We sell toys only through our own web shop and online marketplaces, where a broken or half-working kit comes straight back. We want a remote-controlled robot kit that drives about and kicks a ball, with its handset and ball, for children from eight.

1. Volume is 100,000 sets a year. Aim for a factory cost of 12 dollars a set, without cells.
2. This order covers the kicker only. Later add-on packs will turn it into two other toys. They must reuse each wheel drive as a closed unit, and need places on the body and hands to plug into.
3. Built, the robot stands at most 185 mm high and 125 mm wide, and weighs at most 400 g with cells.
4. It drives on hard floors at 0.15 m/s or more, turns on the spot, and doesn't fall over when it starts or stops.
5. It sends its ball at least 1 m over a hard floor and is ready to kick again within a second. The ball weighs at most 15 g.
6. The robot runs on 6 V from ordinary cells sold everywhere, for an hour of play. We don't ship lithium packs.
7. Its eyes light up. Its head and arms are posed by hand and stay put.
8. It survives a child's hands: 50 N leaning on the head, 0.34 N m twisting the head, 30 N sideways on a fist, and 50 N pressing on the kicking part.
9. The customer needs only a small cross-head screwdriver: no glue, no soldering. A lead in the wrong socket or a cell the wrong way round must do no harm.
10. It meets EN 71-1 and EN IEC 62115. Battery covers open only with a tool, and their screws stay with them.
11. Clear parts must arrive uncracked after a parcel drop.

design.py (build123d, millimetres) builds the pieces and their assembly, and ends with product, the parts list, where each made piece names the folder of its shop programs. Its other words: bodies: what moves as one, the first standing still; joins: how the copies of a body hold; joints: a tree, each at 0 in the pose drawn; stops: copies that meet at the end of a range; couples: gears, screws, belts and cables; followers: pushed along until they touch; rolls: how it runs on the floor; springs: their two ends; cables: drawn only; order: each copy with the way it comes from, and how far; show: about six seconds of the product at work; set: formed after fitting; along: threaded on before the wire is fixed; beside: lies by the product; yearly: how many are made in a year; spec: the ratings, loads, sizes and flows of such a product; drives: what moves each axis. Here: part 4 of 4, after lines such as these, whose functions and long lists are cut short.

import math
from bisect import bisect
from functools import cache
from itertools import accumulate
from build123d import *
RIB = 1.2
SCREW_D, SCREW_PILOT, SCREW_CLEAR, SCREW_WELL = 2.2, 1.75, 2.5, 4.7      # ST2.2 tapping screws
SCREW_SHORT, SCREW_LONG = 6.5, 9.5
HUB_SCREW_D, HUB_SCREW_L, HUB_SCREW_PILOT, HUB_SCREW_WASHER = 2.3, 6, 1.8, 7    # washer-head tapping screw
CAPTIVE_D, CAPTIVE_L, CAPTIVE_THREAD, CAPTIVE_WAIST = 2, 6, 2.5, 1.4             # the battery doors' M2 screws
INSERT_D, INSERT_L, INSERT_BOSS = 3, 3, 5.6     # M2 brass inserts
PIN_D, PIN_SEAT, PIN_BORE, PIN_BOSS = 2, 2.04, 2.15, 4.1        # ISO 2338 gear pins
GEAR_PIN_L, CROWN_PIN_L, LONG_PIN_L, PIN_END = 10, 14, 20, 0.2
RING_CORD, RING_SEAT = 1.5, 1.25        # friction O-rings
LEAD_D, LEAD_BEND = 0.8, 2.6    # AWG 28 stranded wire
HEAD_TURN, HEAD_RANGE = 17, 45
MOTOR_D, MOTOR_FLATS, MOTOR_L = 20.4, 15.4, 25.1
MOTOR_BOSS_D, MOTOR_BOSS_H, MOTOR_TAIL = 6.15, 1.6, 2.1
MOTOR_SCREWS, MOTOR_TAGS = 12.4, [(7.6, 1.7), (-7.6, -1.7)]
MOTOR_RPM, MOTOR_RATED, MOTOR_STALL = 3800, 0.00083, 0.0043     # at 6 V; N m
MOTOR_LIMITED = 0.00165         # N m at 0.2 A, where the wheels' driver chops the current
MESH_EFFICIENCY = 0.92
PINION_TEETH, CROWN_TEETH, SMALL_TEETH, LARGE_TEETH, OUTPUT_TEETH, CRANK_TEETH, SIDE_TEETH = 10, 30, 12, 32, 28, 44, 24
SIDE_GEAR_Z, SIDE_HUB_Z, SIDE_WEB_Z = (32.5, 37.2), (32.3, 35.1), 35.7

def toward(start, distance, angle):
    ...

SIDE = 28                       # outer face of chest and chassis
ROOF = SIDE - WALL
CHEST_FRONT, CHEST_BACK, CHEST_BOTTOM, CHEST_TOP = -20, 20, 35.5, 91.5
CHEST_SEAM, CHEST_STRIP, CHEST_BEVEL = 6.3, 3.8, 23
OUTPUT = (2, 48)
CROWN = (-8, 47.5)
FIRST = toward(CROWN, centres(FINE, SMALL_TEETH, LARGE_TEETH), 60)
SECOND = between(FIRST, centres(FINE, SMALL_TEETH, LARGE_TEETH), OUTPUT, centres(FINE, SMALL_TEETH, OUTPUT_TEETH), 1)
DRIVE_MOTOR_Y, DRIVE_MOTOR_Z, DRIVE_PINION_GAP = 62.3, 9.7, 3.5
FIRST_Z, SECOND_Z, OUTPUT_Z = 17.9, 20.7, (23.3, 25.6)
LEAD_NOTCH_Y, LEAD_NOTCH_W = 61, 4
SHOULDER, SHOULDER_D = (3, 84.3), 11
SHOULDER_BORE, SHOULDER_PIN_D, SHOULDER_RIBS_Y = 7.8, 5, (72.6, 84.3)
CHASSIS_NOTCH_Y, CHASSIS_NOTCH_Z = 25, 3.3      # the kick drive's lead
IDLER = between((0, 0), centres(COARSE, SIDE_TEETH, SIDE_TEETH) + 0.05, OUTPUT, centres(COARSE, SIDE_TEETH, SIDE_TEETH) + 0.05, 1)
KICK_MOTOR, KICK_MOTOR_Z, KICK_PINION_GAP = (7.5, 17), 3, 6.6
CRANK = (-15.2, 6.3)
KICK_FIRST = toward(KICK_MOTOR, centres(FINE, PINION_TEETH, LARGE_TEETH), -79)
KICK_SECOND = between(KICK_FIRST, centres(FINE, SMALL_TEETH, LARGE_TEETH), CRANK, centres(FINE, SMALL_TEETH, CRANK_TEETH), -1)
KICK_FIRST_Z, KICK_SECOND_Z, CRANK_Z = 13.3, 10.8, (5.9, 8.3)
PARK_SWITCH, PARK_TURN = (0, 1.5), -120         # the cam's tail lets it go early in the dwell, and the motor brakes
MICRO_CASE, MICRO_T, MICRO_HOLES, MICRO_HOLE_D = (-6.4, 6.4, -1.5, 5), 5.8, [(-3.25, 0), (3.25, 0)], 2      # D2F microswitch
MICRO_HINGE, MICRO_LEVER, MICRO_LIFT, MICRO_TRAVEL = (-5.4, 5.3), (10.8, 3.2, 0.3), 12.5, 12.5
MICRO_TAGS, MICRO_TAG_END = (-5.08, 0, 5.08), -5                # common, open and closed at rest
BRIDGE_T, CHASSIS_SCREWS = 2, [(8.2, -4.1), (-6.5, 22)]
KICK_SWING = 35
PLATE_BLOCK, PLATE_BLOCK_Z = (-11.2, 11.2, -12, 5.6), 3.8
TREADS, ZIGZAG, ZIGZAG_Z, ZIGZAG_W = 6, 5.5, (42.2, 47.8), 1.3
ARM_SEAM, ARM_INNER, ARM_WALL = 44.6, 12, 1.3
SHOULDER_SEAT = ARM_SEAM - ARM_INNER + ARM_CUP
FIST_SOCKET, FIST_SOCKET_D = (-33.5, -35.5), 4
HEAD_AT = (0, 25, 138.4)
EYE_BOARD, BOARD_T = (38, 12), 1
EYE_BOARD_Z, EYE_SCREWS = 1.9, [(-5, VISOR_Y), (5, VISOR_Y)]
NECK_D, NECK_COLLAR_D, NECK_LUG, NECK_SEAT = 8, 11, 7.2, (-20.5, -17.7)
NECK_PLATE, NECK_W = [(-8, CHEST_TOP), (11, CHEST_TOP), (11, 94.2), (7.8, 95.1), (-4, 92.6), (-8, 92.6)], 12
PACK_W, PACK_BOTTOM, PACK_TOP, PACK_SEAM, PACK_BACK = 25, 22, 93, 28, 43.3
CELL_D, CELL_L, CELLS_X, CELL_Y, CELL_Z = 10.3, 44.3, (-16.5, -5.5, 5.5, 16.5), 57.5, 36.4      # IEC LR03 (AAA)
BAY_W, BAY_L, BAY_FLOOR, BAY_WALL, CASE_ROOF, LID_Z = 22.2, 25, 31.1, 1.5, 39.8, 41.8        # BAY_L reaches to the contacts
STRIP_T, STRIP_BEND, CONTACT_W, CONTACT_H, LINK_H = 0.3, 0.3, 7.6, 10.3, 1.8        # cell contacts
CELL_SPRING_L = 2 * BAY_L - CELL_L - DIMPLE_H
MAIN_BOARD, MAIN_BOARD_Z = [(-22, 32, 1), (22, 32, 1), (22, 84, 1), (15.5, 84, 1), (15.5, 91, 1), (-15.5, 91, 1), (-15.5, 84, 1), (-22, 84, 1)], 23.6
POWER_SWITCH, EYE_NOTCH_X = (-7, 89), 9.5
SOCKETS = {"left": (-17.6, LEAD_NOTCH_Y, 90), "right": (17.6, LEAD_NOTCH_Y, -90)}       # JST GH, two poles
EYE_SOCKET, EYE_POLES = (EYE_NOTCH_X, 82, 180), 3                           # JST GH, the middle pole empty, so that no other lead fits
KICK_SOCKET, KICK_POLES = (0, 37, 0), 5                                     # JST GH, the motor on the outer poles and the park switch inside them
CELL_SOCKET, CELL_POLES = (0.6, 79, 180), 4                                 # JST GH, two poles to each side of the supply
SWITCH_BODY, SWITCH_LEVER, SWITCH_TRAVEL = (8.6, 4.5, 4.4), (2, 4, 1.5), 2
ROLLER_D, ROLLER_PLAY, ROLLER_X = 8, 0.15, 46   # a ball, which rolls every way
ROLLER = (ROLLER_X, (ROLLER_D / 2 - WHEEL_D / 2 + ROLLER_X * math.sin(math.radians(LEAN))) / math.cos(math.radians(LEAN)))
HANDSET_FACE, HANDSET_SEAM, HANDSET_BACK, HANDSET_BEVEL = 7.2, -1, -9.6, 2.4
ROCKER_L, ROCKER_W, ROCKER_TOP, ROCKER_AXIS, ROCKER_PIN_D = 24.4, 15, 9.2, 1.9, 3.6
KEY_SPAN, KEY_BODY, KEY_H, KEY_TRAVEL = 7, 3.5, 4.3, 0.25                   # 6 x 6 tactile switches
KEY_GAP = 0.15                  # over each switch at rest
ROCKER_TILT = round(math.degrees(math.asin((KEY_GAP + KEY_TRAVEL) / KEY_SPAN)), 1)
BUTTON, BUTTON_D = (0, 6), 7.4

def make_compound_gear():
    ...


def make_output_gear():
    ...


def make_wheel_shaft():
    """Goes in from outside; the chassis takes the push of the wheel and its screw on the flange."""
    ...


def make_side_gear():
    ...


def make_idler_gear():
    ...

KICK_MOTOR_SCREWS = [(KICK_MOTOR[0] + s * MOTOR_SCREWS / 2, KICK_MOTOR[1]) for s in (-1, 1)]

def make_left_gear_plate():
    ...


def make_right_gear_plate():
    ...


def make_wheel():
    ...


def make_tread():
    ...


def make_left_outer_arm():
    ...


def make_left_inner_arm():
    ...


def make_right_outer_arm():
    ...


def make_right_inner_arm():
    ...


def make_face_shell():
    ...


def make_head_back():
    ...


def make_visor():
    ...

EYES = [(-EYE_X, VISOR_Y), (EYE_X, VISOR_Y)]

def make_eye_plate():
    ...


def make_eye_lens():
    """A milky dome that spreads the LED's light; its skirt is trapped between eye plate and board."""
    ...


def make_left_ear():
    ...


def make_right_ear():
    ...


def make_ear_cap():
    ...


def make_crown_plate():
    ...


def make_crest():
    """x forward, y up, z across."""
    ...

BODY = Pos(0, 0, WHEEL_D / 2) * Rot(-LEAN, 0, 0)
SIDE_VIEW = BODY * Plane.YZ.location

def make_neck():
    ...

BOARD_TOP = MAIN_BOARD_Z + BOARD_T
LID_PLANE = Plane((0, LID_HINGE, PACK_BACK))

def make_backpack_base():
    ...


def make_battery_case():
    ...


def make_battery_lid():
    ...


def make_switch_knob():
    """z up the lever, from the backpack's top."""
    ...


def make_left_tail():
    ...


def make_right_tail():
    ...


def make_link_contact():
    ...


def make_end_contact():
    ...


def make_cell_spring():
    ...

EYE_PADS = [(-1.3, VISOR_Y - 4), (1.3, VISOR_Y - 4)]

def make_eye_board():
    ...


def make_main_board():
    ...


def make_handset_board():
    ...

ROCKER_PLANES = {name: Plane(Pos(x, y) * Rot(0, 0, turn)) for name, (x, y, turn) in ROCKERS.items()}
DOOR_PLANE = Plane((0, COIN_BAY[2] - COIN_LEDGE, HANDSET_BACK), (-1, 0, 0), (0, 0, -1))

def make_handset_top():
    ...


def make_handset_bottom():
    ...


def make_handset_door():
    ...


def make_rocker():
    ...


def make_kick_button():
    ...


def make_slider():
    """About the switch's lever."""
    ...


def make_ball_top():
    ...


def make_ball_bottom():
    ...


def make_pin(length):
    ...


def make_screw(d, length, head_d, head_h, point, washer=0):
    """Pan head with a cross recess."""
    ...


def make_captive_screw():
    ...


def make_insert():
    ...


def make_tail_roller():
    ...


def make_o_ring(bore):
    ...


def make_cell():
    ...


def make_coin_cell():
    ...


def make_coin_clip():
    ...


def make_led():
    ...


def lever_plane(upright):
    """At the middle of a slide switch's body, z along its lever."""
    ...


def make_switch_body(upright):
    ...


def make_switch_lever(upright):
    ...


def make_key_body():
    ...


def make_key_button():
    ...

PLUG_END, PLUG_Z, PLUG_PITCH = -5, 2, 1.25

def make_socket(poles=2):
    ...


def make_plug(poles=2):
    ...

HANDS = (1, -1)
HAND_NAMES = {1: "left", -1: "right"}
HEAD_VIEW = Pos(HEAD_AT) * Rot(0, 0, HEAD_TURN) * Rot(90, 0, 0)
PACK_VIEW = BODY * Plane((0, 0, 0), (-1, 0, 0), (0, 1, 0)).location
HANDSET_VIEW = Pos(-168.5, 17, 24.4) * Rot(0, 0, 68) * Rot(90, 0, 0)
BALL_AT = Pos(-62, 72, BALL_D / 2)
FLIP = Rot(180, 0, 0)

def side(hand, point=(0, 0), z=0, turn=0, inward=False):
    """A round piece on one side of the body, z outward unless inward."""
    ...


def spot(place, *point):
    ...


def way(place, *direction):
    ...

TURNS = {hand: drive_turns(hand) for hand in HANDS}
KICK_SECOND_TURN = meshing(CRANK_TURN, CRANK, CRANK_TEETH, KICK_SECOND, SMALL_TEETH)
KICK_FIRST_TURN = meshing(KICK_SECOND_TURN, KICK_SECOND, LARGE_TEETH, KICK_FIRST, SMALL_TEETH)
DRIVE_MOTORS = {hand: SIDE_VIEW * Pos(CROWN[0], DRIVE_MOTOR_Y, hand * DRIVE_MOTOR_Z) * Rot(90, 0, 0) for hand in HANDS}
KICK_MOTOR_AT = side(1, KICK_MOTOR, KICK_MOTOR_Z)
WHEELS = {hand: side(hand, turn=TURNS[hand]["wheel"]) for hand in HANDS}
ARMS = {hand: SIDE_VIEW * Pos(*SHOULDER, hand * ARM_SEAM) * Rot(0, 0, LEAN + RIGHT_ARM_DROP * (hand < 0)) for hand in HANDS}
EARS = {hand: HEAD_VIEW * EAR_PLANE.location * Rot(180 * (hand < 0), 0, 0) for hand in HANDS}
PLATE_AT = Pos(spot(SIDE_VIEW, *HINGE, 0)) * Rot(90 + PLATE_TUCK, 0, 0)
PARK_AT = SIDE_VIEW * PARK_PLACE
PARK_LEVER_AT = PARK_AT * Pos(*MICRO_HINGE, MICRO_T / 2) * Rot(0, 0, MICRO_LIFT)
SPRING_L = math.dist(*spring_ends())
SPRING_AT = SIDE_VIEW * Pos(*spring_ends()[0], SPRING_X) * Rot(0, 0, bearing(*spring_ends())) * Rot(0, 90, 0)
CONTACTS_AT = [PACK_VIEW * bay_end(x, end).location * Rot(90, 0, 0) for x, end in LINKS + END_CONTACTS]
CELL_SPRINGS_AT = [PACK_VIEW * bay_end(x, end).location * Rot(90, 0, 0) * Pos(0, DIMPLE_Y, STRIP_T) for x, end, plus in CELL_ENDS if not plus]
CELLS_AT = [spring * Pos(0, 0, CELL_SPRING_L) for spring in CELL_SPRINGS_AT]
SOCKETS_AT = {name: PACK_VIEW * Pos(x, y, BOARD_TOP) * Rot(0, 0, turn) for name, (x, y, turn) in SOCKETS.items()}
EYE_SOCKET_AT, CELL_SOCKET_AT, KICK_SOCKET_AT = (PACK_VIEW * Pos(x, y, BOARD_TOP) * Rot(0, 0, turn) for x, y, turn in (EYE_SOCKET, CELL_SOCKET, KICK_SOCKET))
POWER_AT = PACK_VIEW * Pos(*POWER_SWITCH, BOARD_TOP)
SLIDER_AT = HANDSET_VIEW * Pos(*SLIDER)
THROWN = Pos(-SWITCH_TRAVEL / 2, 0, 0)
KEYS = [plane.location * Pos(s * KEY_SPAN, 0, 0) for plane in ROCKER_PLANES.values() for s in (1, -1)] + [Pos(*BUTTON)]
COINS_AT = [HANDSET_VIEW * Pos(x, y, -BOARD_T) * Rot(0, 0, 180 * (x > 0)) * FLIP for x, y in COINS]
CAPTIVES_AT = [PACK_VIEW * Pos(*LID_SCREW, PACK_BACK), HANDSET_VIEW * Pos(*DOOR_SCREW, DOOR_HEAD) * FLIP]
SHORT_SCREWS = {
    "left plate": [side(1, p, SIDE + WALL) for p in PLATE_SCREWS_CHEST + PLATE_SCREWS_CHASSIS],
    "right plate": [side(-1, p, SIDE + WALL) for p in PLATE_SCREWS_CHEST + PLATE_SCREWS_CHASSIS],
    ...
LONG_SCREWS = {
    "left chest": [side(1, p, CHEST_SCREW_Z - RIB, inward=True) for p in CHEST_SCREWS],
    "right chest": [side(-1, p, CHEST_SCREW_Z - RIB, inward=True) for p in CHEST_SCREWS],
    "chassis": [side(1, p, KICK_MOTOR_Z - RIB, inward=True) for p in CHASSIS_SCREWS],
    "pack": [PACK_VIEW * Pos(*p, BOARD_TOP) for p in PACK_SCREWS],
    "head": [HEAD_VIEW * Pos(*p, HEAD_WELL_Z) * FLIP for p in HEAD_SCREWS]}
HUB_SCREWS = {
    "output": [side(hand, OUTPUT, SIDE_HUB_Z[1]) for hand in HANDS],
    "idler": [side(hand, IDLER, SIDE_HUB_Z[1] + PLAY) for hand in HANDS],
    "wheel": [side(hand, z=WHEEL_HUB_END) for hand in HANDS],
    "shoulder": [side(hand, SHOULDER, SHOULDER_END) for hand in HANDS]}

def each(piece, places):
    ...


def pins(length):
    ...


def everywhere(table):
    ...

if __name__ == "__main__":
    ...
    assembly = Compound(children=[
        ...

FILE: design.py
        *each(make_compound_gear(), [side(hand, p, z, TURNS[hand][name]) for hand in HANDS for name, p, z in (("first", FIRST, FIRST_Z), ("second", SECOND, SECOND_Z))]
              + [side(1, KICK_FIRST, KICK_FIRST_Z, KICK_FIRST_TURN, True), side(1, KICK_SECOND, KICK_SECOND_Z, KICK_SECOND_TURN, True)]),  # Compound gear
        *each(make_output_gear(), [side(hand, OUTPUT, turn=TURNS[hand]["output"]) for hand in HANDS]),  # Output gear
        *each(make_pin(GEAR_PIN_L), pins(GEAR_PIN_L)),  # Gear pin
        *each(make_pin(CROWN_PIN_L), pins(CROWN_PIN_L)),  # Crown pin
        *each(make_pin(LONG_PIN_L), pins(LONG_PIN_L)),  # Long pin
        SIDE_VIEW * make_left_gear_plate(),  # Left gear plate-1
        SIDE_VIEW * make_right_gear_plate(),  # Right gear plate-1
        *each(make_side_gear(), [*(side(hand, OUTPUT, turn=TURNS[hand]["output"]) for hand in HANDS), *WHEELS.values()]),  # Side gear
        *each(make_idler_gear(), [side(hand, IDLER, turn=TURNS[hand]["idler"]) for hand in HANDS]),  # Idler gear
        *each(make_wheel_shaft(), WHEELS.values()),  # Wheel shaft
        *each(make_wheel(), WHEELS.values()),  # Wheel
        *each(make_tread(), [WHEELS[hand] * Rot(0, 0, 360 / TREADS * k) for hand in HANDS for k in range(TREADS)]),  # Tread
        ARMS[1] * make_left_inner_arm(),  # Left inner arm-1
        ARMS[1] * make_left_outer_arm(),  # Left outer arm-1
        ARMS[-1] * make_right_inner_arm(),  # Right inner arm-1
        ARMS[-1] * make_right_outer_arm(),  # Right outer arm-1
        *each(make_o_ring(SHOULDER_PIN_D), [side(hand, SHOULDER, SHOULDER_SEAT - RING_SEAT / 2) for hand in HANDS]),  # Shoulder friction ring
        SIDE_VIEW * make_neck(),  # Neck-1
        Pos(HEAD_AT) * Pos(0, 0, NECK_SEAT[1] + RING_SEAT / 2) * make_o_ring(NECK_D),  # Neck friction ring-1
        HEAD_VIEW * make_face_shell(),  # Face shell-1
        HEAD_VIEW * make_head_back(),  # Head back-1
        HEAD_VIEW * make_visor(),  # Visor-1
        HEAD_VIEW * make_eye_plate(),  # Eye plate-1
        HEAD_VIEW * Pos(0, 0, EYE_BOARD_Z) * make_eye_board(),  # Eye board-1
        *each(make_led(), [HEAD_VIEW * Pos(*eye, EYE_BOARD_Z + BOARD_T) for eye in EYES]),  # Eye LED
        *each(make_eye_lens(), [HEAD_VIEW * Pos(*eye) for eye in EYES]),  # Eye lens
        EARS[1] * make_left_ear(),  # Left ear-1
        EARS[1] * make_right_ear(),  # Right ear-1
        *each(make_ear_cap(), EARS.values()),  # Ear cap
        HEAD_VIEW * make_crown_plate(),  # Crown plate-1
        HEAD_VIEW * Rot(0, -90, 0) * make_crest(),  # Crest-1
        PACK_VIEW * make_backpack_base(),  # Backpack base-1
        PACK_VIEW * make_battery_case(),  # Battery case-1
        PACK_VIEW * make_battery_lid(),  # Battery lid-1
        *each(make_link_contact(), CONTACTS_AT[:3]),  # Link contact
        *each(make_end_contact(), CONTACTS_AT[3:]),  # End contact
        *each(make_cell_spring(), CELL_SPRINGS_AT),  # Cell spring
        *each(make_cell(), CELLS_AT),  # AAA cell
        PACK_VIEW * Pos(0, 0, MAIN_BOARD_Z) * make_main_board(),  # Main board-1
        *each(make_socket(), SOCKETS_AT.values()),  # Lead socket
        *each(make_plug(), SOCKETS_AT.values()),  # Lead plug
        EYE_SOCKET_AT * make_socket(EYE_POLES),  # Eye socket-1
        EYE_SOCKET_AT * make_plug(EYE_POLES),  # Eye plug-1
        CELL_SOCKET_AT * make_socket(CELL_POLES),  # Supply socket-1
        CELL_SOCKET_AT * make_plug(CELL_POLES),  # Supply plug-1
        KICK_SOCKET_AT * make_socket(KICK_POLES),  # Kick socket-1
        KICK_SOCKET_AT * make_plug(KICK_POLES),  # Kick plug-1
        POWER_AT * make_switch_body(False),  # Power switch-1
        POWER_AT * THROWN * make_switch_lever(False),  # Power switch lever-1
        POWER_AT * THROWN * lever_plane(False).location * Pos(0, 0, PACK_TOP - POWER_SWITCH[1]) * make_switch_knob(),  # Switch knob-1
        SIDE_VIEW * make_left_tail(),  # Left tail-1
        SIDE_VIEW * make_right_tail(),  # Right tail-1
        side(1, ROLLER) * make_tail_roller(),  # Tail roller-1
        HANDSET_VIEW * make_handset_top(),  # Handset top-1
        HANDSET_VIEW * make_handset_bottom(),  # Handset bottom-1
        HANDSET_VIEW * make_handset_door(),  # Handset door-1
        HANDSET_VIEW * Pos(0, 0, -BOARD_T) * make_handset_board(),  # Handset board-1
        *each(make_rocker(), [HANDSET_VIEW * plane.location for plane in ROCKER_PLANES.values()]),  # Rocker
        HANDSET_VIEW * Pos(*BUTTON) * make_kick_button(),  # Kick button-1
        *each(make_key_body(), [HANDSET_VIEW * key for key in KEYS]),  # Tactile switch
        *each(make_key_button(), [HANDSET_VIEW * key for key in KEYS]),  # Tactile switch button
        SLIDER_AT * make_switch_body(True),  # Handset switch-1
        SLIDER_AT * THROWN * make_switch_lever(True),  # Handset switch lever-1
        SLIDER_AT * THROWN * make_slider(),  # Slider-1
        *each(make_coin_clip(), COINS_AT),  # Button cell clip
        *each(make_coin_cell(), COINS_AT),  # Button cell
        BALL_AT * make_ball_top(),  # Ball top-1
        BALL_AT * FLIP * make_ball_bottom(),  # Ball bottom-1
        *each(make_screw(2, 4, 4, 1.6, 0.24), [side(1, p, KICK_MOTOR_Z + BRIDGE_T) for p in KICK_MOTOR_SCREWS]),  # Motor screw
        *each(make_screw(SCREW_D, SCREW_SHORT, 4.2, 1.83, 1.76), everywhere(SHORT_SCREWS)),  # Short screw
        *each(make_screw(SCREW_D, SCREW_LONG, 4.2, 1.83, 1.76), everywhere(LONG_SCREWS)),  # Long screw
        *each(make_screw(HUB_SCREW_D, HUB_SCREW_L, 4.4, 1.9, 1.4, HUB_SCREW_WASHER), everywhere(HUB_SCREWS)),  # Hub screw
        *each(make_captive_screw(), CAPTIVES_AT),  # Captive screw
        *each(make_insert(), [place * Pos(0, 0, INSERT_L - CAPTIVE_L) for place in CAPTIVES_AT]),  # Door insert
    ])


# ---------------------------------------------------------------- The product
def copies(name, *numbers):
    return [f"{name}-{k}" for k in numbers or (1,)]


def numbered(name, table):
    """The names of the screws of one size, by the place where they serve."""
    ends = list(accumulate(len(places) for places in table.values()))
    return {where: copies(name, *range(end - len(places) + 1, end + 1)) for (where, places), end in zip(table.items(), ends)}


SHORT, LONG, HUB = numbered("Short screw", SHORT_SCREWS), numbered("Long screw", LONG_SCREWS), numbered("Hub screw", HUB_SCREWS)
WHITE, BLUE, BLACK, LIME = "white plastic", "#3f7cc8 plastic", "#26272a plastic", "#c8dc3c plastic"
MADE = [
    ("ABS", WHITE, ["Left chassis", "Right chassis", "Motor bridge", "Left hinge cheek", "Right hinge cheek", "Left chest shell", "Right chest shell", "Neck", "Face shell", "Head back"]),
    ("ABS", BLUE, ["Kick plate", "Waist band", "Left chest cover", "Right chest cover", "Left gear plate", "Right gear plate", "Wheel", "Ear cap", "Crest", "Eye plate", "Backpack base",
                   "Battery case", "Battery lid", "Switch knob"]),
    ("ABS", "#1e8cf0 plastic", ["Rocker", "Kick button", "Slider"]),
    ("ABS", BLACK, ["Left inner arm", "Left outer arm", "Right inner arm", "Right outer arm", "Left ear", "Right ear", "Crown plate", "Left tail", "Right tail"]),
    ("acetal (POM)", BLUE, ["Side gear", "Idler gear"]),
    ("acetal (POM)", LIME, ["Compound gear", "Crank gear"]),
    ("acetal (POM)", WHITE, ["Motor pinion", "Crown gear", "Output gear", "Wheel shaft"]),
    ("TPE", "black rubber", ["Tread", "Kick buffer"]),
    ("PC", "#0b62b0 clear plastic", ["Visor"]),
    ("PC", "#e4f4ff plastic", ["Eye lens"]),
    ("PC", "#045a66 clear plastic", ["Handset top"]),
    ("PC", "#2c7f88 plastic", ["Handset bottom", "Handset door"]),
    ("PC", "#5f7a84 clear plastic", ["Ball top", "Ball bottom"]),
    ("steel DC01", "nickel", ["Link contact", "End contact"]),
    ("spring steel", "nickel", ["Cell spring"]),
    ("spring steel", "steel", ["Kick spring"]),
    ("FR4", "#3d5f4c plastic", ["Main board", "Eye board", "Handset board"])]
MOTOR = "brushed DC motor 130, 6 V, 4800 rpm, 0.46 A at stall, knurled shaft, two M2 face holes"
POWER_SLIDE, HANDSET_SLIDE = "SK-12D07 side-lever slide switch, 12 V 0.1 A", "SS-12D07 top-lever slide switch, 8.6 x 4.4, pins at 2 mm, frame legs, 12 V 0.1 A"
TACTILE, MICRO = "PTS645 tactile switch, 6 x 6 x 4.3, 1.6 N", "D2F-01L microswitch with hinge lever, 12.8 x 5.8, 30 V 0.1 A"
BOUGHT = {
    "Motor": {"bought": MOTOR, "material": "steel", "finish": "zinc steel", "grams": 23,
              "threads": [{"male": False, "d": 2, "pitch": 0.4, "from": [s * MOTOR_SCREWS / 2, 0, 0], "to": [s * MOTOR_SCREWS / 2, 0, -3]} for s in (1, -1)]},
    "Motor shaft": {"bought": MOTOR, "material": "steel", "finish": "steel", "grams": 1},
    "Gear pin": {"bought": f"ISO2338 {PIN_D}x{GEAR_PIN_L}"},
    "Crown pin": {"bought": f"ISO2338 {PIN_D}x{CROWN_PIN_L}"},
    "Long pin": {"bought": f"ISO2338 {PIN_D}x{LONG_PIN_L}"},
    "Shoulder friction ring": {"bought": f"ORING {SHOULDER_PIN_D}x{RING_CORD}"},
    "Neck friction ring": {"bought": f"ORING {NECK_D}x{RING_CORD}"},
    "Eye LED": {"bought": "5 mm LED, ice blue, 20 mA", "material": "acrylic", "finish": "#bfe6ff plastic", "grams": 0.3},
    "AAA cell": {"bought": "CELL AAA", "material": "steel", "grams": 11.5},
    "Lead socket": {"bought": "JST GH socket SM02B-GHS-TB, 2 poles, 1 A", "material": "PA6", "finish": "#efe6cf plastic", "grams": 0.1},
    "Lead plug": {"bought": "JST GH plug GHR-02V-S, 2 poles, 1 A", "material": "PA6", "finish": WHITE, "grams": 0.05},
    "Eye socket": {"bought": "JST GH socket SM03B-GHS-TB, 3 poles, 1 A each", "material": "PA6", "finish": "#efe6cf plastic", "grams": 0.15},
    "Eye plug": {"bought": "JST GH plug GHR-03V-S, 3 poles, 1 A each", "material": "PA6", "finish": WHITE, "grams": 0.07},
    "Supply socket": {"bought": "JST GH socket SM04B-GHS-TB, 4 poles, 1 A each", "material": "PA6", "finish": "#efe6cf plastic", "grams": 0.2},
    "Supply plug": {"bought": "JST GH plug GHR-04V-S, 4 poles, 1 A each", "material": "PA6", "finish": WHITE, "grams": 0.1},
    "Kick socket": {"bought": "JST GH socket SM05B-GHS-TB, 5 poles, 1 A each", "material": "PA6", "finish": "#efe6cf plastic", "grams": 0.2},
    "Kick plug": {"bought": "JST GH plug GHR-05V-S, 5 poles, 1 A each", "material": "PA6", "finish": WHITE, "grams": 0.1},
    "Park switch": {"bought": MICRO, "material": "pbt", "finish": "black plastic", "grams": 0.52},
    "Park switch lever": {"bought": MICRO, "material": "stainless steel 301", "finish": "stainless steel", "grams": 0.1},
    "Tail roller": {"bought": f"acetal ball, {ROLLER_D} mm", "material": "pom", "finish": BLACK},
    "Power switch": {"bought": POWER_SLIDE, "material": "zinc steel", "finish": "zinc steel", "grams": 0.37},
    "Power switch lever": {"bought": POWER_SLIDE, "material": "pom", "finish": "black plastic", "grams": 0.04},
    "Handset switch": {"bought": HANDSET_SLIDE, "material": "zinc steel", "finish": "zinc steel", "grams": 0.37},
    "Handset switch lever": {"bought": HANDSET_SLIDE, "material": "pom", "finish": "black plastic", "grams": 0.03},
    "Tactile switch": {"bought": TACTILE, "material": "pa6", "finish": "black plastic", "grams": 0.2},
    "Tactile switch button": {"bought": TACTILE, "material": "pom", "finish": "grey plastic", "grams": 0.03},
    "Button cell clip": {"bought": "surface-mount retainer clip for an 11.6 mm button cell", "material": "phosphor bronze", "finish": "nickel", "grams": 0.4},
    "Button cell": {"bought": "LR44 alkaline button cell, 1.5 V", "material": "steel", "finish": "nickel", "grams": 2},
    "Motor screw": {"bought": "ISO7045 M2x4"},          # with a nylon locking patch
    "Captive screw": {"bought": f"captive pan-head screw M{CAPTIVE_D} x {CAPTIVE_L}, waisted", "material": "steel", "finish": "zinc steel",
                      "threads": [{"male": True, "d": CAPTIVE_D, "pitch": 0.4, "from": [0, 0, CAPTIVE_THREAD - CAPTIVE_L], "to": [0, 0, -CAPTIVE_L]}]},
    "Door insert": {"bought": f"INSERT M{CAPTIVE_D}x{INSERT_L}"},
    "Short screw": {"bought": f"TAPPING {SCREW_D}x{SCREW_SHORT}"},
    "Long screw": {"bought": f"TAPPING {SCREW_D}x{SCREW_LONG}"},
    "Hub screw": {"bought": f"washer-head tapping screw PWA {HUB_SCREW_D} x {HUB_SCREW_L}", "material": "steel", "finish": "zinc steel",
                  "threads": [{"male": True, "d": HUB_SCREW_D, "pitch": -0.8, "from": [0, 0, 0], "to": [0, 0, -HUB_SCREW_L]}]}}

X, UP, REAR = [1, 0, 0], way(BODY, 0, 0, 1), way(BODY, 0, 1, 0)
FORWARD, HEAD_LEFT = way(HEAD_VIEW, 0, 0, 1), way(HEAD_VIEW, 1, 0, 0)
THUMBWARD, HANDSET_RIGHT = way(HANDSET_VIEW, 0, 0, 1), way(HANDSET_VIEW, 1, 0, 0)
bodies, joints, couples, joins, stops, drives, cables = {"frame": []}, [], [], [], [], [], []


def against(direction):
    return [-v for v in direction]


def joint(name, pieces, at, axis, kind="hinge", **more):
    bodies[name] = pieces
    joints.append({"name": name, "type": kind, "on": "frame", "moves": name, "at": at, "axis": axis, **more})


def geared(follows, drive, ratio, follower, driver):
    couples.append({"follows": follows, "drive": drive, "ratio": ratio, "between": [follower, driver]})


def driven(name, motor, ratio, meshes, peak):
    gain = ratio * MESH_EFFICIENCY ** meshes
    drives.append({"joint": name, "by": [f"Motor-{motor}", f"Motor shaft-{motor}"], "rated": round(MOTOR_RATED * gain, 4), "peak": round(peak * gain, 4), "speed": round(MOTOR_RPM * 6 / ratio)})


def put(names, direction=None, travel=20, **more):
    return {"put": [names] if isinstance(names, str) else names, **({"from": direction, "travel": travel} if direction else {}), **more}


def group(name, *steps):
    return {"group": name, "steps": list(steps)}


def motor_group(k, direction):
    joins.append([f"Motor pinion-{k}", f"Motor shaft-{k}", "press"])
    return group(f"motor {k}", put([f"Motor-{k}", f"Motor shaft-{k}"]), put(f"Motor pinion-{k}", direction, 12))


WHEEL_RATIO = CROWN_TEETH / PINION_TEETH * (LARGE_TEETH / SMALL_TEETH) ** 2 * OUTPUT_TEETH / SMALL_TEETH       # 49.8: 76 rpm, 0.21 m/s
KICK_RATIO = LARGE_TEETH / PINION_TEETH * LARGE_TEETH / SMALL_TEETH * CRANK_TEETH / SMALL_TEETH                # 31.3: two kicks a second
HEAD_SHELLS = ["Face shell-1", "Head back-1"]
treads, chest_groups, side_steps = {}, [], []

for k, hand in enumerate(HANDS, 1):
    name, Name, out = HAND_NAMES[hand], HAND_NAMES[hand].title(), [hand, 0, 0]
    first, second = copies("Compound gear", 2 * k - 1, 2 * k)
    axles = [*copies("Gear pin", 2 * k - 1, 2 * k), f"Crown pin-{k}", f"Long pin-{k}"]
    treads[name] = copies("Tread", *range(TREADS * (k - 1) + 1, TREADS * k + 1))
    joint(f"{name} wheel", [f"Wheel-{k}", f"Wheel shaft-{k}", f"Side gear-{k + 2}", HUB["wheel"][k - 1], *treads[name]], spot(side(hand), 0, 0, SIDE), X)
    joint(f"{name} idler", [f"Idler gear-{k}"], spot(side(hand, IDLER), 0, 0, SIDE_HUB_Z[0] + 1), X)
    joint(f"{name} side gear", [f"Output gear-{k}", f"Side gear-{k}", HUB["output"][k - 1]], spot(side(hand, OUTPUT), 0, 0, SIDE), X)
    joint(f"{name} second gear", [second], spot(side(hand, SECOND), 0, 0, SECOND_Z + 2), X)
    joint(f"{name} first gear", [first], spot(side(hand, FIRST), 0, 0, FIRST_Z + 2), X)
    joint(f"{name} crown gear", [f"Crown gear-{k}"], spot(side(hand, CROWN), 0, 0, DRIVE_MOTOR_Z + 6), X)
    joint(f"{name} rotor", [f"Motor shaft-{k}", f"Motor pinion-{k}"], spot(DRIVE_MOTORS[hand], 0, 0, 0), against(UP))
    geared(f"{name} idler", f"{name} wheel", -1, f"Idler gear-{k}", f"Side gear-{k + 2}")
    geared(f"{name} side gear", f"{name} idler", -1, f"Side gear-{k}", f"Idler gear-{k}")
    geared(f"{name} second gear", f"{name} side gear", -OUTPUT_TEETH / SMALL_TEETH, second, f"Output gear-{k}")
    geared(f"{name} first gear", f"{name} second gear", -LARGE_TEETH / SMALL_TEETH, first, second)
    geared(f"{name} crown gear", f"{name} first gear", -LARGE_TEETH / SMALL_TEETH, f"Crown gear-{k}", first)
    geared(f"{name} rotor", f"{name} crown gear", hand * CROWN_TEETH / PINION_TEETH, f"Motor pinion-{k}", f"Crown gear-{k}")
    driven(f"{name} wheel", k, WHEEL_RATIO, 6, MOTOR_LIMITED)
    joint(f"{name} shoulder", [f"{Name} inner arm-1", f"{Name} outer arm-1"], spot(side(hand, SHOULDER), 0, 0, ARM_SEAM - ARM_INNER), against(X),
          holds_by=[f"Shoulder friction ring-{k}", f"{Name} inner arm-1"])
    joins += [[tread, f"Wheel-{k}", "snap"] for tread in treads[name]] + [[f"{Name} outer arm-1", f"{Name} inner arm-1", "press"],
                                                                        *([f"Ear cap-{k}", shell, "snap"] for shell in HEAD_SHELLS)]
    chest_groups += [motor_group(k, against(UP)),
                     group(f"{name} chest", put(f"{Name} chest shell-1"), put(f"Output gear-{k}", against(out), 35), put(second, against(out), 25), put(first, against(out), 25),
                           put(f"Crown gear-{k}", against(out), 25), put(axles, against(out), 30), put(f"@motor {k}", against(out), 25), put(f"{Name} chest cover-1", against(out), 25),
                           put(LONG[f"{name} chest"], against(out), 30))]
    side_steps += [put(f"Wheel shaft-{k}", out), put(f"{Name} gear plate-1", out, 25), put(SHORT[f"{name} plate"], out), put(f"Side gear-{k}", out), put(f"Idler gear-{k}", out), put(f"Side gear-{k + 2}", out),
                   put([HUB["output"][k - 1], HUB["idler"][k - 1]], out),
                   group(f"{name} wheel", put(f"Wheel-{k}"), *(put(tread, way(WHEELS[hand] * Rot(0, 0, 360 / TREADS * n), 1, 0, 0), 10) for n, tread in enumerate(treads[name]))),
                   put(f"@{name} wheel", out), put(HUB["wheel"][k - 1], out),
                   put(f"Shoulder friction ring-{k}", out), put(f"{Name} inner arm-1", out), put(HUB["shoulder"][k - 1], out), put(f"{Name} outer arm-1", out)]

# The crank's cam holds the plate cocked. A press turns it once: it drops the lever, lifts it again against the spring, and parks by the switch.
joint("kick crank", ["Crank gear-1"], spot(side(1, CRANK), 0, 0, CRANK_Z[0]), against(X))
joint("kick second gear", ["Compound gear-6"], spot(side(1, KICK_SECOND), 0, 0, KICK_SECOND_Z - 2), against(X))
joint("kick first gear", ["Compound gear-5"], spot(side(1, KICK_FIRST), 0, 0, KICK_FIRST_Z - 2), against(X))
joint("kick rotor", ["Motor shaft-3", "Motor pinion-3"], spot(KICK_MOTOR_AT, 0, 0, 0), against(X))
joint("kick plate", ["Kick plate-1", *copies("Kick buffer", 1, 2)], spot(PLATE_AT, 0, 0, 0), against(X), range=[0, KICK_SWING])
joint("park switch", ["Park switch lever-1"], spot(PARK_LEVER_AT, 0, 0, 0), way(PARK_AT, 0, 0, -1), range=[0, MICRO_TRAVEL])
geared("kick second gear", "kick crank", -CRANK_TEETH / SMALL_TEETH, "Compound gear-6", "Crank gear-1")
geared("kick first gear", "kick second gear", -LARGE_TEETH / SMALL_TEETH, "Compound gear-5", "Compound gear-6")
geared("kick rotor", "kick first gear", -LARGE_TEETH / PINION_TEETH, "Motor pinion-3", "Compound gear-5")
driven("kick crank", 3, KICK_RATIO, 3, MOTOR_STALL)
stops.append({"joint": "kick plate", "at": KICK_SWING, "between": ["Kick buffer-2", "Left chassis-1"]})
followers = [{"joint": "kick plate", "between": ["Kick plate-1", "Crank gear-1"], "toward": 1}, {"joint": "park switch", "between": ["Park switch lever-1", "Crank gear-1"], "toward": -1}]

joint("tail roller", ["Tail roller-1"], spot(side(1, ROLLER), 0, 0, 0), X, "ball", range=[-180, 180])
joint("neck", [*(f"{name}-1" for name in ("Face shell", "Head back", "Visor", "Eye plate", "Eye board", "Left ear", "Right ear", "Crown plate", "Crest")),
               *copies("Eye LED", 1, 2), *copies("Eye lens", 1, 2), *copies("Ear cap", 1, 2), *SHORT["eyes"], *LONG["head"]],
      spot(Pos(HEAD_AT), 0, 0, NECK_SEAT[0] + 1), [0, 0, 1], holds_by=["Neck friction ring-1", "Face shell-1"], range=[s * HEAD_RANGE - HEAD_TURN for s in (-1, 1)])
stops += [{"joint": "neck", "at": end, "between": ["Face shell-1", "Neck-1"]} for end in joints[-1]["range"]]
joint("power switch", ["Power switch lever-1", "Switch knob-1"], spot(POWER_AT, 0, 0, 2), way(POWER_AT, 1, 0, 0), "slide", range=[0, SWITCH_TRAVEL])
joint("handset switch", ["Handset switch lever-1", "Slider-1"], spot(SLIDER_AT, 0, 0, 4), HANDSET_RIGHT, "slide", range=[0, SWITCH_TRAVEL])
stops += [{"joint": name.lower(), "at": end, "between": [f"{name} lever-1", f"{name}-1"]} for name in ("Power switch", "Handset switch") for end in (0, SWITCH_TRAVEL)]
joint("kick button", ["Kick button-1"], spot(HANDSET_VIEW, *BUTTON, HANDSET_FACE), against(THUMBWARD), "slide", range=[0, KEY_GAP + KEY_TRAVEL], holds_by="hand")
# Button and rockers go down until their switches bottom, so that each clicks at any tolerance; the switches' own springs lift them again
stops += [{"joint": "kick button", "at": end, "between": ["Kick button-1", other]} for end, other in ((0, "Handset top-1"), (KEY_GAP + KEY_TRAVEL, "Tactile switch button-5"))]
for k, (name, plane) in enumerate(ROCKER_PLANES.items(), 1):
    place = HANDSET_VIEW * plane.location
    joint(f"{name} rocker", [f"Rocker-{k}"], spot(place, 0, 0, ROCKER_AXIS), way(place, 0, 1, 0), range=[-ROCKER_TILT, ROCKER_TILT], holds_by="hand")
    stops += [{"joint": f"{name} rocker", "at": tilt, "between": [f"Rocker-{k}", f"Tactile switch button-{key}"]} for tilt, key in ((ROCKER_TILT, 2 * k - 1), (-ROCKER_TILT, 2 * k))]
for k, (key, cap) in enumerate(zip(KEYS, copies("Rocker", 1, 1, 2, 2) + ["Kick button-1"]), 1):
    joint(f"key {k}", [f"Tactile switch button-{k}"], spot(HANDSET_VIEW * key, 0, 0, KEY_H), against(THUMBWARD), "slide", range=[0, KEY_TRAVEL])
    followers.append({"joint": f"key {k}", "between": [f"Tactile switch button-{k}", cap], "toward": -1})

BOARD_SOCKETS, PLUGS = ([*copies(f"Lead {part}", 1, 2), f"Eye {part}-1", f"Kick {part}-1", f"Supply {part}-1"] for part in ("socket", "plug"))
SPRUNG = {1: "Link contact-1", 2: "Link contact-3", 3: "Link contact-2", 4: "End contact-2"}       # the contact at each cell's minus
joins += [*([led, "Eye board-1", "solder"] for led in copies("Eye LED", 1, 2)),
          *([part, "Main board-1", "solder"] for part in BOARD_SOCKETS + ["Power switch-1"]),
          *([plug, socket, "press"] for plug, socket in zip(PLUGS, BOARD_SOCKETS)),       # the plugs latch
          *([f"Cell spring-{k}", contact, "solder"] for k, contact in SPRUNG.items()),
          *([buffer, "Kick plate-1", "press"] for buffer in copies("Kick buffer", 1, 2)), ["Park switch-1", "Motor bridge-1", "press"], ["Left chest cover-1", "Right chest cover-1", "press"],
          ["Door insert-1", "Battery case-1", "press"], ["Door insert-2", "Handset bottom-1", "press"],
          *([part, "Handset board-1", "solder"] for part in copies("Tactile switch", *range(1, 6)) + copies("Button cell clip", 1, 2) + ["Handset switch-1"]),
          ["Switch knob-1", "Power switch lever-1", "press"], ["Slider-1", "Handset switch lever-1", "press"],
          *(["Crest-1", shell, "snap"] for shell in HEAD_SHELLS), *([f"Button cell-{k}", f"Button cell clip-{k}", "clamp"] for k in (1, 2)),
          ["Handset board-1", "Handset top-1", "press"], ["Ball top-1", "Ball bottom-1", "glue"]]
HANDSET_PIECES = [*(f"{name}-1" for name in ("Handset top", "Handset bottom", "Handset door", "Handset board", "Handset switch", "Handset switch lever", "Slider", "Kick button")), *copies("Rocker", 1, 2),
                  *copies("Tactile switch", *range(1, 6)), *copies("Tactile switch button", *range(1, 6)), *copies("Button cell clip", 1, 2), *copies("Button cell", 1, 2), *SHORT["handset"],
                  "Captive screw-2", "Door insert-2"]


def lead(colour, corners, in_head=0):
    """A wire through the corners, with round bends; so many of the first corners turn with the head."""
    points = [Vector(corner) for corner in corners]
    ways = [(b - a).normalized() for a, b in zip(points, points[1:])]
    through = [(0, points[0], ways[0])]
    for k, (point, arriving, leaving) in enumerate(zip(points[1:], ways, ways[1:]), 1):
        run = LEAD_BEND * math.tan(math.radians(arriving.get_angle(leaving)) / 2)
        through += [(k, point - arriving * run, arriving), (k, point + leaving * run, leaving)]
    through.append((len(ways), points[-1], ways[-1]))
    cables.append({"d": LEAD_D, "finish": f"{colour} plastic", "through": [["neck" if k < in_head else "frame", list(point), list(direction)] for k, point, direction in through]})


def path(place, *corners):
    return [spot(place, *corner) for corner in corners]


PLUG_LEVEL, NOTCH_Z = BOARD_TOP + PLUG_Z, (CHEST_STRIP + CHEST_SEAM) / 2
for pole, colour, (tag_x, tag_y) in zip((1, -1), ("red", "black"), MOTOR_TAGS):
    pitch, tag_z = pole * PLUG_PITCH / 2, -MOTOR_L - MOTOR_TAIL / 2
    for hand in HANDS:
        x, y, z = CROWN[0] + tag_x, DRIVE_MOTOR_Y - tag_z, hand * DRIVE_MOTOR_Z + tag_y
        over_motor = [(x, y, z), (5, y, z)] if pole > 0 else [(x, y, z), (x, y, hand * 15.2), (6.4, y, hand * 15.2)]
        level = LEAD_NOTCH_Y - pitch
        lead(colour, path(SIDE_VIEW, *over_motor, (over_motor[-1][0], level, hand * NOTCH_Z), (PLUG_LEVEL, level, hand * NOTCH_Z), (PLUG_LEVEL, level, hand * (SOCKETS["right"][0] + PLUG_END))))
    x, y, z = KICK_MOTOR[0] - tag_x, KICK_MOTOR[1] - tag_y, KICK_MOTOR_Z + tag_z - 0.9       # red on the tag that turns the shaft anticlockwise, seen from its end
    level = CHASSIS_NOTCH_Y + 0.7
    tag = toward(toward(PARK_SWITCH, MICRO_TAGS[pole < 0], PARK_TURN), MICRO_TAG_END, PARK_TURN - 90)
    lane, tag_level, end = 12 - 0.6 * pole, KICK_MOTOR_Z - MICRO_T / 2, -ROOF + 1.2        # the switch's pair goes round the motor's end
    foot = 1.6 + 1.6 * pole
    from_switch = [(*tag, tag_level), (lane, foot, tag_level), (lane, foot, end), (lane, level, end)]
    for shade, start, across in ((colour, [(x, y, z), (x, level, z)], 4 * pitch), ("white", from_switch, 2 * pitch)):
        lead(shade, path(SIDE_VIEW, *start, (start[-1][0], level, across), (PLUG_LEVEL, level, across), (PLUG_LEVEL, KICK_SOCKET[1] + PLUG_END, across)))
    x, y = EYE_PADS[pole > 0]
    lead(colour, path(HEAD_VIEW, (x, y, EYE_BOARD_Z), (x, y, EYE_BOARD_Z - 4))
         + path(Pos(HEAD_AT), (-1.5, -0.5 * pole, -11), (-1.5, -0.5 * pole, NECK_SEAT[0] - 2), (-NECK_W - 3 - pitch, -0.5 * pole, NECK_SEAT[0] - 2))
         + path(PACK_VIEW, (NECK_W + 3 + pitch, CHEST_TOP + 2, 13), (EYE_NOTCH_X + 2 * pitch, PACK_TOP + 4.5, PLUG_LEVEL), (EYE_NOTCH_X + 2 * pitch, EYE_SOCKET[1] - PLUG_END, PLUG_LEVEL)), 2)
    for k in (0, 1):        # the cells' wires lie in a loop, long enough to plug in with the battery case lifted
        x, side_x, tab_y, loop_y = CELL_SOCKET[0] + pitch * (1 + 2 * k), -pole * (12.8 + 0.9 * k), CELL_Y + BAY_L - 2.3 + 0.9 * k, 87.9 + 0.5 * pole
        under, over = BAY_FLOOR - RIB - STRIP_T - LEAD_D / 2, 34.6 + 0.9 * k
        lead(colour, path(PACK_VIEW, (pole * CELLS_X[0], tab_y, under), (side_x, tab_y, under), (side_x, loop_y, under), (side_x, loop_y, over), (x, loop_y, over),
                          (x, loop_y, PLUG_LEVEL), (x, CELL_SOCKET[1] - PLUG_END, PLUG_LEVEL)))


def hooked(name, door):
    """A battery door goes in hooks first, and swings shut."""
    return put(name, way(door, 0, 0, 1), turn={"at": spot(door, 0, 0, 0), "axis": way(door, 1, 0, 0), "angle": 45})


INWARD, BACKWARD = against(X), against(FORWARD)
order = [
    put("Left chassis-1"), put(copies("Gear pin", 5, 6) + ["Long pin-3"], INWARD, 45),
    put("Compound gear-5", INWARD, 25), put("Compound gear-6", INWARD, 25), put("Crank gear-1", INWARD, 35),
    motor_group(3, X), group("kick motor", put("@motor 3"), put("Motor bridge-1", X), put(copies("Motor screw", 1, 2), X), put(["Park switch-1", "Park switch lever-1"], INWARD, 30)),
    put("@kick motor", INWARD, 25), put("Right chassis-1", INWARD, 35), put(LONG["chassis"], INWARD, 45),
    group("kick plate", put("Kick plate-1"), put(copies("Kick buffer", 1, 2), way(PLATE_AT, 0, 0, -1), 10)),
    put("Kick spring-1", way(SPRING_AT, 0, 0, -1)), put("@kick plate", way(PLATE_AT, 0, 0, 1), 30),
    put("Left hinge cheek-1", X), put("Right hinge cheek-1", INWARD), put(SHORT["cheek"][0], X), put(SHORT["cheek"][1], INWARD), put("Waist band-1", UP),
    group("eyes", put("Eye board-1"), put(copies("Eye LED", 1, 2), FORWARD), put(copies("Eye lens", 1, 2), FORWARD), put("Eye plate-1", FORWARD), put(SHORT["eyes"], BACKWARD)),
    group("neck", put("Neck-1"), put("Neck friction ring-1", [0, 0, 1], 10)),
    group("head", put("Face shell-1"), put("Visor-1", BACKWARD, 25), put("@eyes", BACKWARD, 25), put("@neck", BACKWARD, 25), put("Head back-1", BACKWARD, 30), put(LONG["head"], BACKWARD, 35),
          put("Left ear-1", HEAD_LEFT), put("Right ear-1", against(HEAD_LEFT)), put("Ear cap-1", HEAD_LEFT), put("Ear cap-2", against(HEAD_LEFT)), put("Crown plate-1", [0, 0, 1]), put("Crest-1", [0, 0, 1])),
    *chest_groups, group("chest", put("@head"), put("@left chest", X, 40), put("@right chest", INWARD, 40)), put("@chest", UP), *side_steps,
    group("main board", put("Main board-1"), put(BOARD_SOCKETS, REAR), put(["Power switch-1", "Power switch lever-1"], REAR)),
    put("Backpack base-1", REAR), put("@main board", REAR), put(LONG["pack"], REAR),
    # Each plug comes on its lead, which is soldered to its motor, board or contacts and laid in before the shells round it close
    *(put(plug, path=[way(place, 0, -4, 0), way(place, 0, 0, 15)]) for plug, place in zip(PLUGS, [*SOCKETS_AT.values(), EYE_SOCKET_AT, KICK_SOCKET_AT, CELL_SOCKET_AT])),
    *(group(f"contact {k}", put(contact), put(f"Cell spring-{k}", way(CELL_SPRINGS_AT[k - 1], 0, 0, 1), 10)) for k, contact in SPRUNG.items()),
    group("battery case", put("Battery case-1"), put("Door insert-1", against(REAR), 15), put("End contact-1", REAR), *(put(f"@contact {k}", REAR) for k in SPRUNG)),
    put("@battery case", REAR), put(SHORT["case"], REAR, 25), put("Switch knob-1", UP, 6),
    put("Left tail-1", X), put("Tail roller-1", INWARD, 15), put("Right tail-1", INWARD, 15), put(SHORT["tail"], INWARD, 18),
    put(copies("AAA cell", 1, 2, 3, 4), REAR), hooked("Battery lid-1", PACK_VIEW * LID_PLANE.location), put("Captive screw-1", REAR),
    group("handset board", put("Handset board-1"), *(put([f"Tactile switch-{k}", f"Tactile switch button-{k}"], THUMBWARD) for k in range(1, 6)),
          put(["Handset switch-1", "Handset switch lever-1"], THUMBWARD), put(copies("Button cell clip", 1, 2), against(THUMBWARD)),
          put("Slider-1", THUMBWARD), put("Kick button-1", THUMBWARD), put(copies("Rocker", 1, 2), THUMBWARD)),
    group("handset bottom", put("Handset bottom-1"), put("Door insert-2", THUMBWARD, 10)),
    group("handset", put("Handset top-1"), put("@handset board", against(THUMBWARD)), put("@handset bottom", against(THUMBWARD)), put(SHORT["handset"], against(THUMBWARD)),
          *(put(f"Button cell-{k}", path=[way(place, 10.2, 0, 0), way(place, 0, 0, 15)]) for k, place in enumerate(COINS_AT, 1)),
          hooked("Handset door-1", HANDSET_VIEW * DOOR_PLANE.location), put("Captive screw-2", against(THUMBWARD))),
    put("@handset", [0, 0, 1], 60),
    group("ball", put("Ball bottom-1"), put("Ball top-1", [0, 0, 1])), put("@ball", [0, 0, 1], 45)]

product = {
    "name": "3-in-1 remote-controlled robot kit, built as the ball kicker",
    "yearly": 100000,
    "pieces": {**{name: {"folder": name.lower().replace(" ", "_"), "material": material, "finish": finish, **({"set": True} if name.endswith("contact") else {})}
                  for material, finish, names in MADE for name in names}, **BOUGHT},
    "bodies": bodies, "joins": joins, "joints": joints, "couples": couples, "followers": followers, "stops": stops, "drives": drives,
    "springs": [{"copy": "Kick spring-1", "from": ["kick plate", spot(SPRING_AT, 0, 0, 0)], "to": ["frame", spot(SPRING_AT, 0, 0, SPRING_L)]},
                *({"copy": f"Cell spring-{k}", "from": ["frame", spot(place, 0, 0, 0)], "to": ["frame", spot(place, 0, 0, CELL_SPRING_L)]} for k, place in enumerate(CELL_SPRINGS_AT, 1))],
    "rolls": {"along": [0, -1, 0], "wheels": [["left wheel", *treads["left"]], ["right wheel", *treads["right"]], ["tail roller.turn", "Tail roller-1"]]},
    "beside": HANDSET_PIECES + ["Ball top-1", "Ball bottom-1"],
    # 6 V, 1 A at most: four AAA cells, by two wires and two poles (2 A) from each end contact, through a resettable fuse and two P-FETs back to back that the power switch turns on;
    # switching off stops every motor, and reversed cells drive no current.
    # 3.3 V, 60 mA: an MCP1703A on the main board, for the controller and the 2.4 GHz radio.
    # Wheel motors, each by a pair of wires and a JST GH plug (1 A): the two bridges of a DRV8833 (1.5 A), which chop at 0.2 A so that a held wheel spares the gears.
    # Kick motor, 0.46 A at stall: a bridge of a second DRV8833, which brakes it. Park switch, 0.3 mA: an input of the controller. Their two pairs share a JST GH plug (1 A).
    # The controller ramps the wheels over 0.2 s (0.1 g; the robot tips at 0.25 g), lets them stop before it reverses a bridge, and parks the kick when it is switched on.
    # It cuts the kick motor if the park switch hasn't changed within 1.5 s, until the button is let go and pressed again; its program is left out
    # Eyes, 19 mA: a 2N7002, by a pair through the neck and a JST GH plug of three poles, which fits no other socket.
    # Handset, 3 V, 20 mA: two LR44 cells in clips on its board, through the slide switch.
    "cables": cables,
    "order": order,
    "show": [{"light": True, "seconds": 0.5}, {"move": {"roll": 110}, "seconds": 1.5}, {"move": {"kick crank": 720}, "seconds": 2, "steady": True},
             {"move": {"neck": -45, "left shoulder": 70, "right shoulder": 85}, "seconds": 1}, {"move": {"roll": 0, "neck": 0, "left shoulder": 0, "right shoulder": 0}, "seconds": 1.5}],
    "spec": {"grams": 350, "volts": 6, "size": [None, None, 168],
             "work": [{"drive": "kick crank", "by": "motor", "out": "kick plate", "travel": KICK_SWING, "rated": round(1000 * MOTOR_STALL * KICK_RATIO * MESH_EFFICIENCY ** 3)}],      # at stall
             # A child's hand: leaning on the head, twisting it against its stop (the torque of EN 71-1), pushing a fist aside, pressing the plate.
             "loads": [{"on": "Crest-1", "newtons": 50, "way": [0, 0, -1]}, {"joint": "neck", "newton_metres": 0.34},
                       {"on": "Left inner arm-1", "newtons": 30, "way": X, "at": spot(ARMS[1], *FIST_SOCKET, 0)}, {"on": "Kick plate-1", "newtons": 50, "way": way(PLATE_AT, 0, 0, -1), "at": spot(PLATE_AT, 0, 0, PLATE_BLOCK_Z)}]},
}
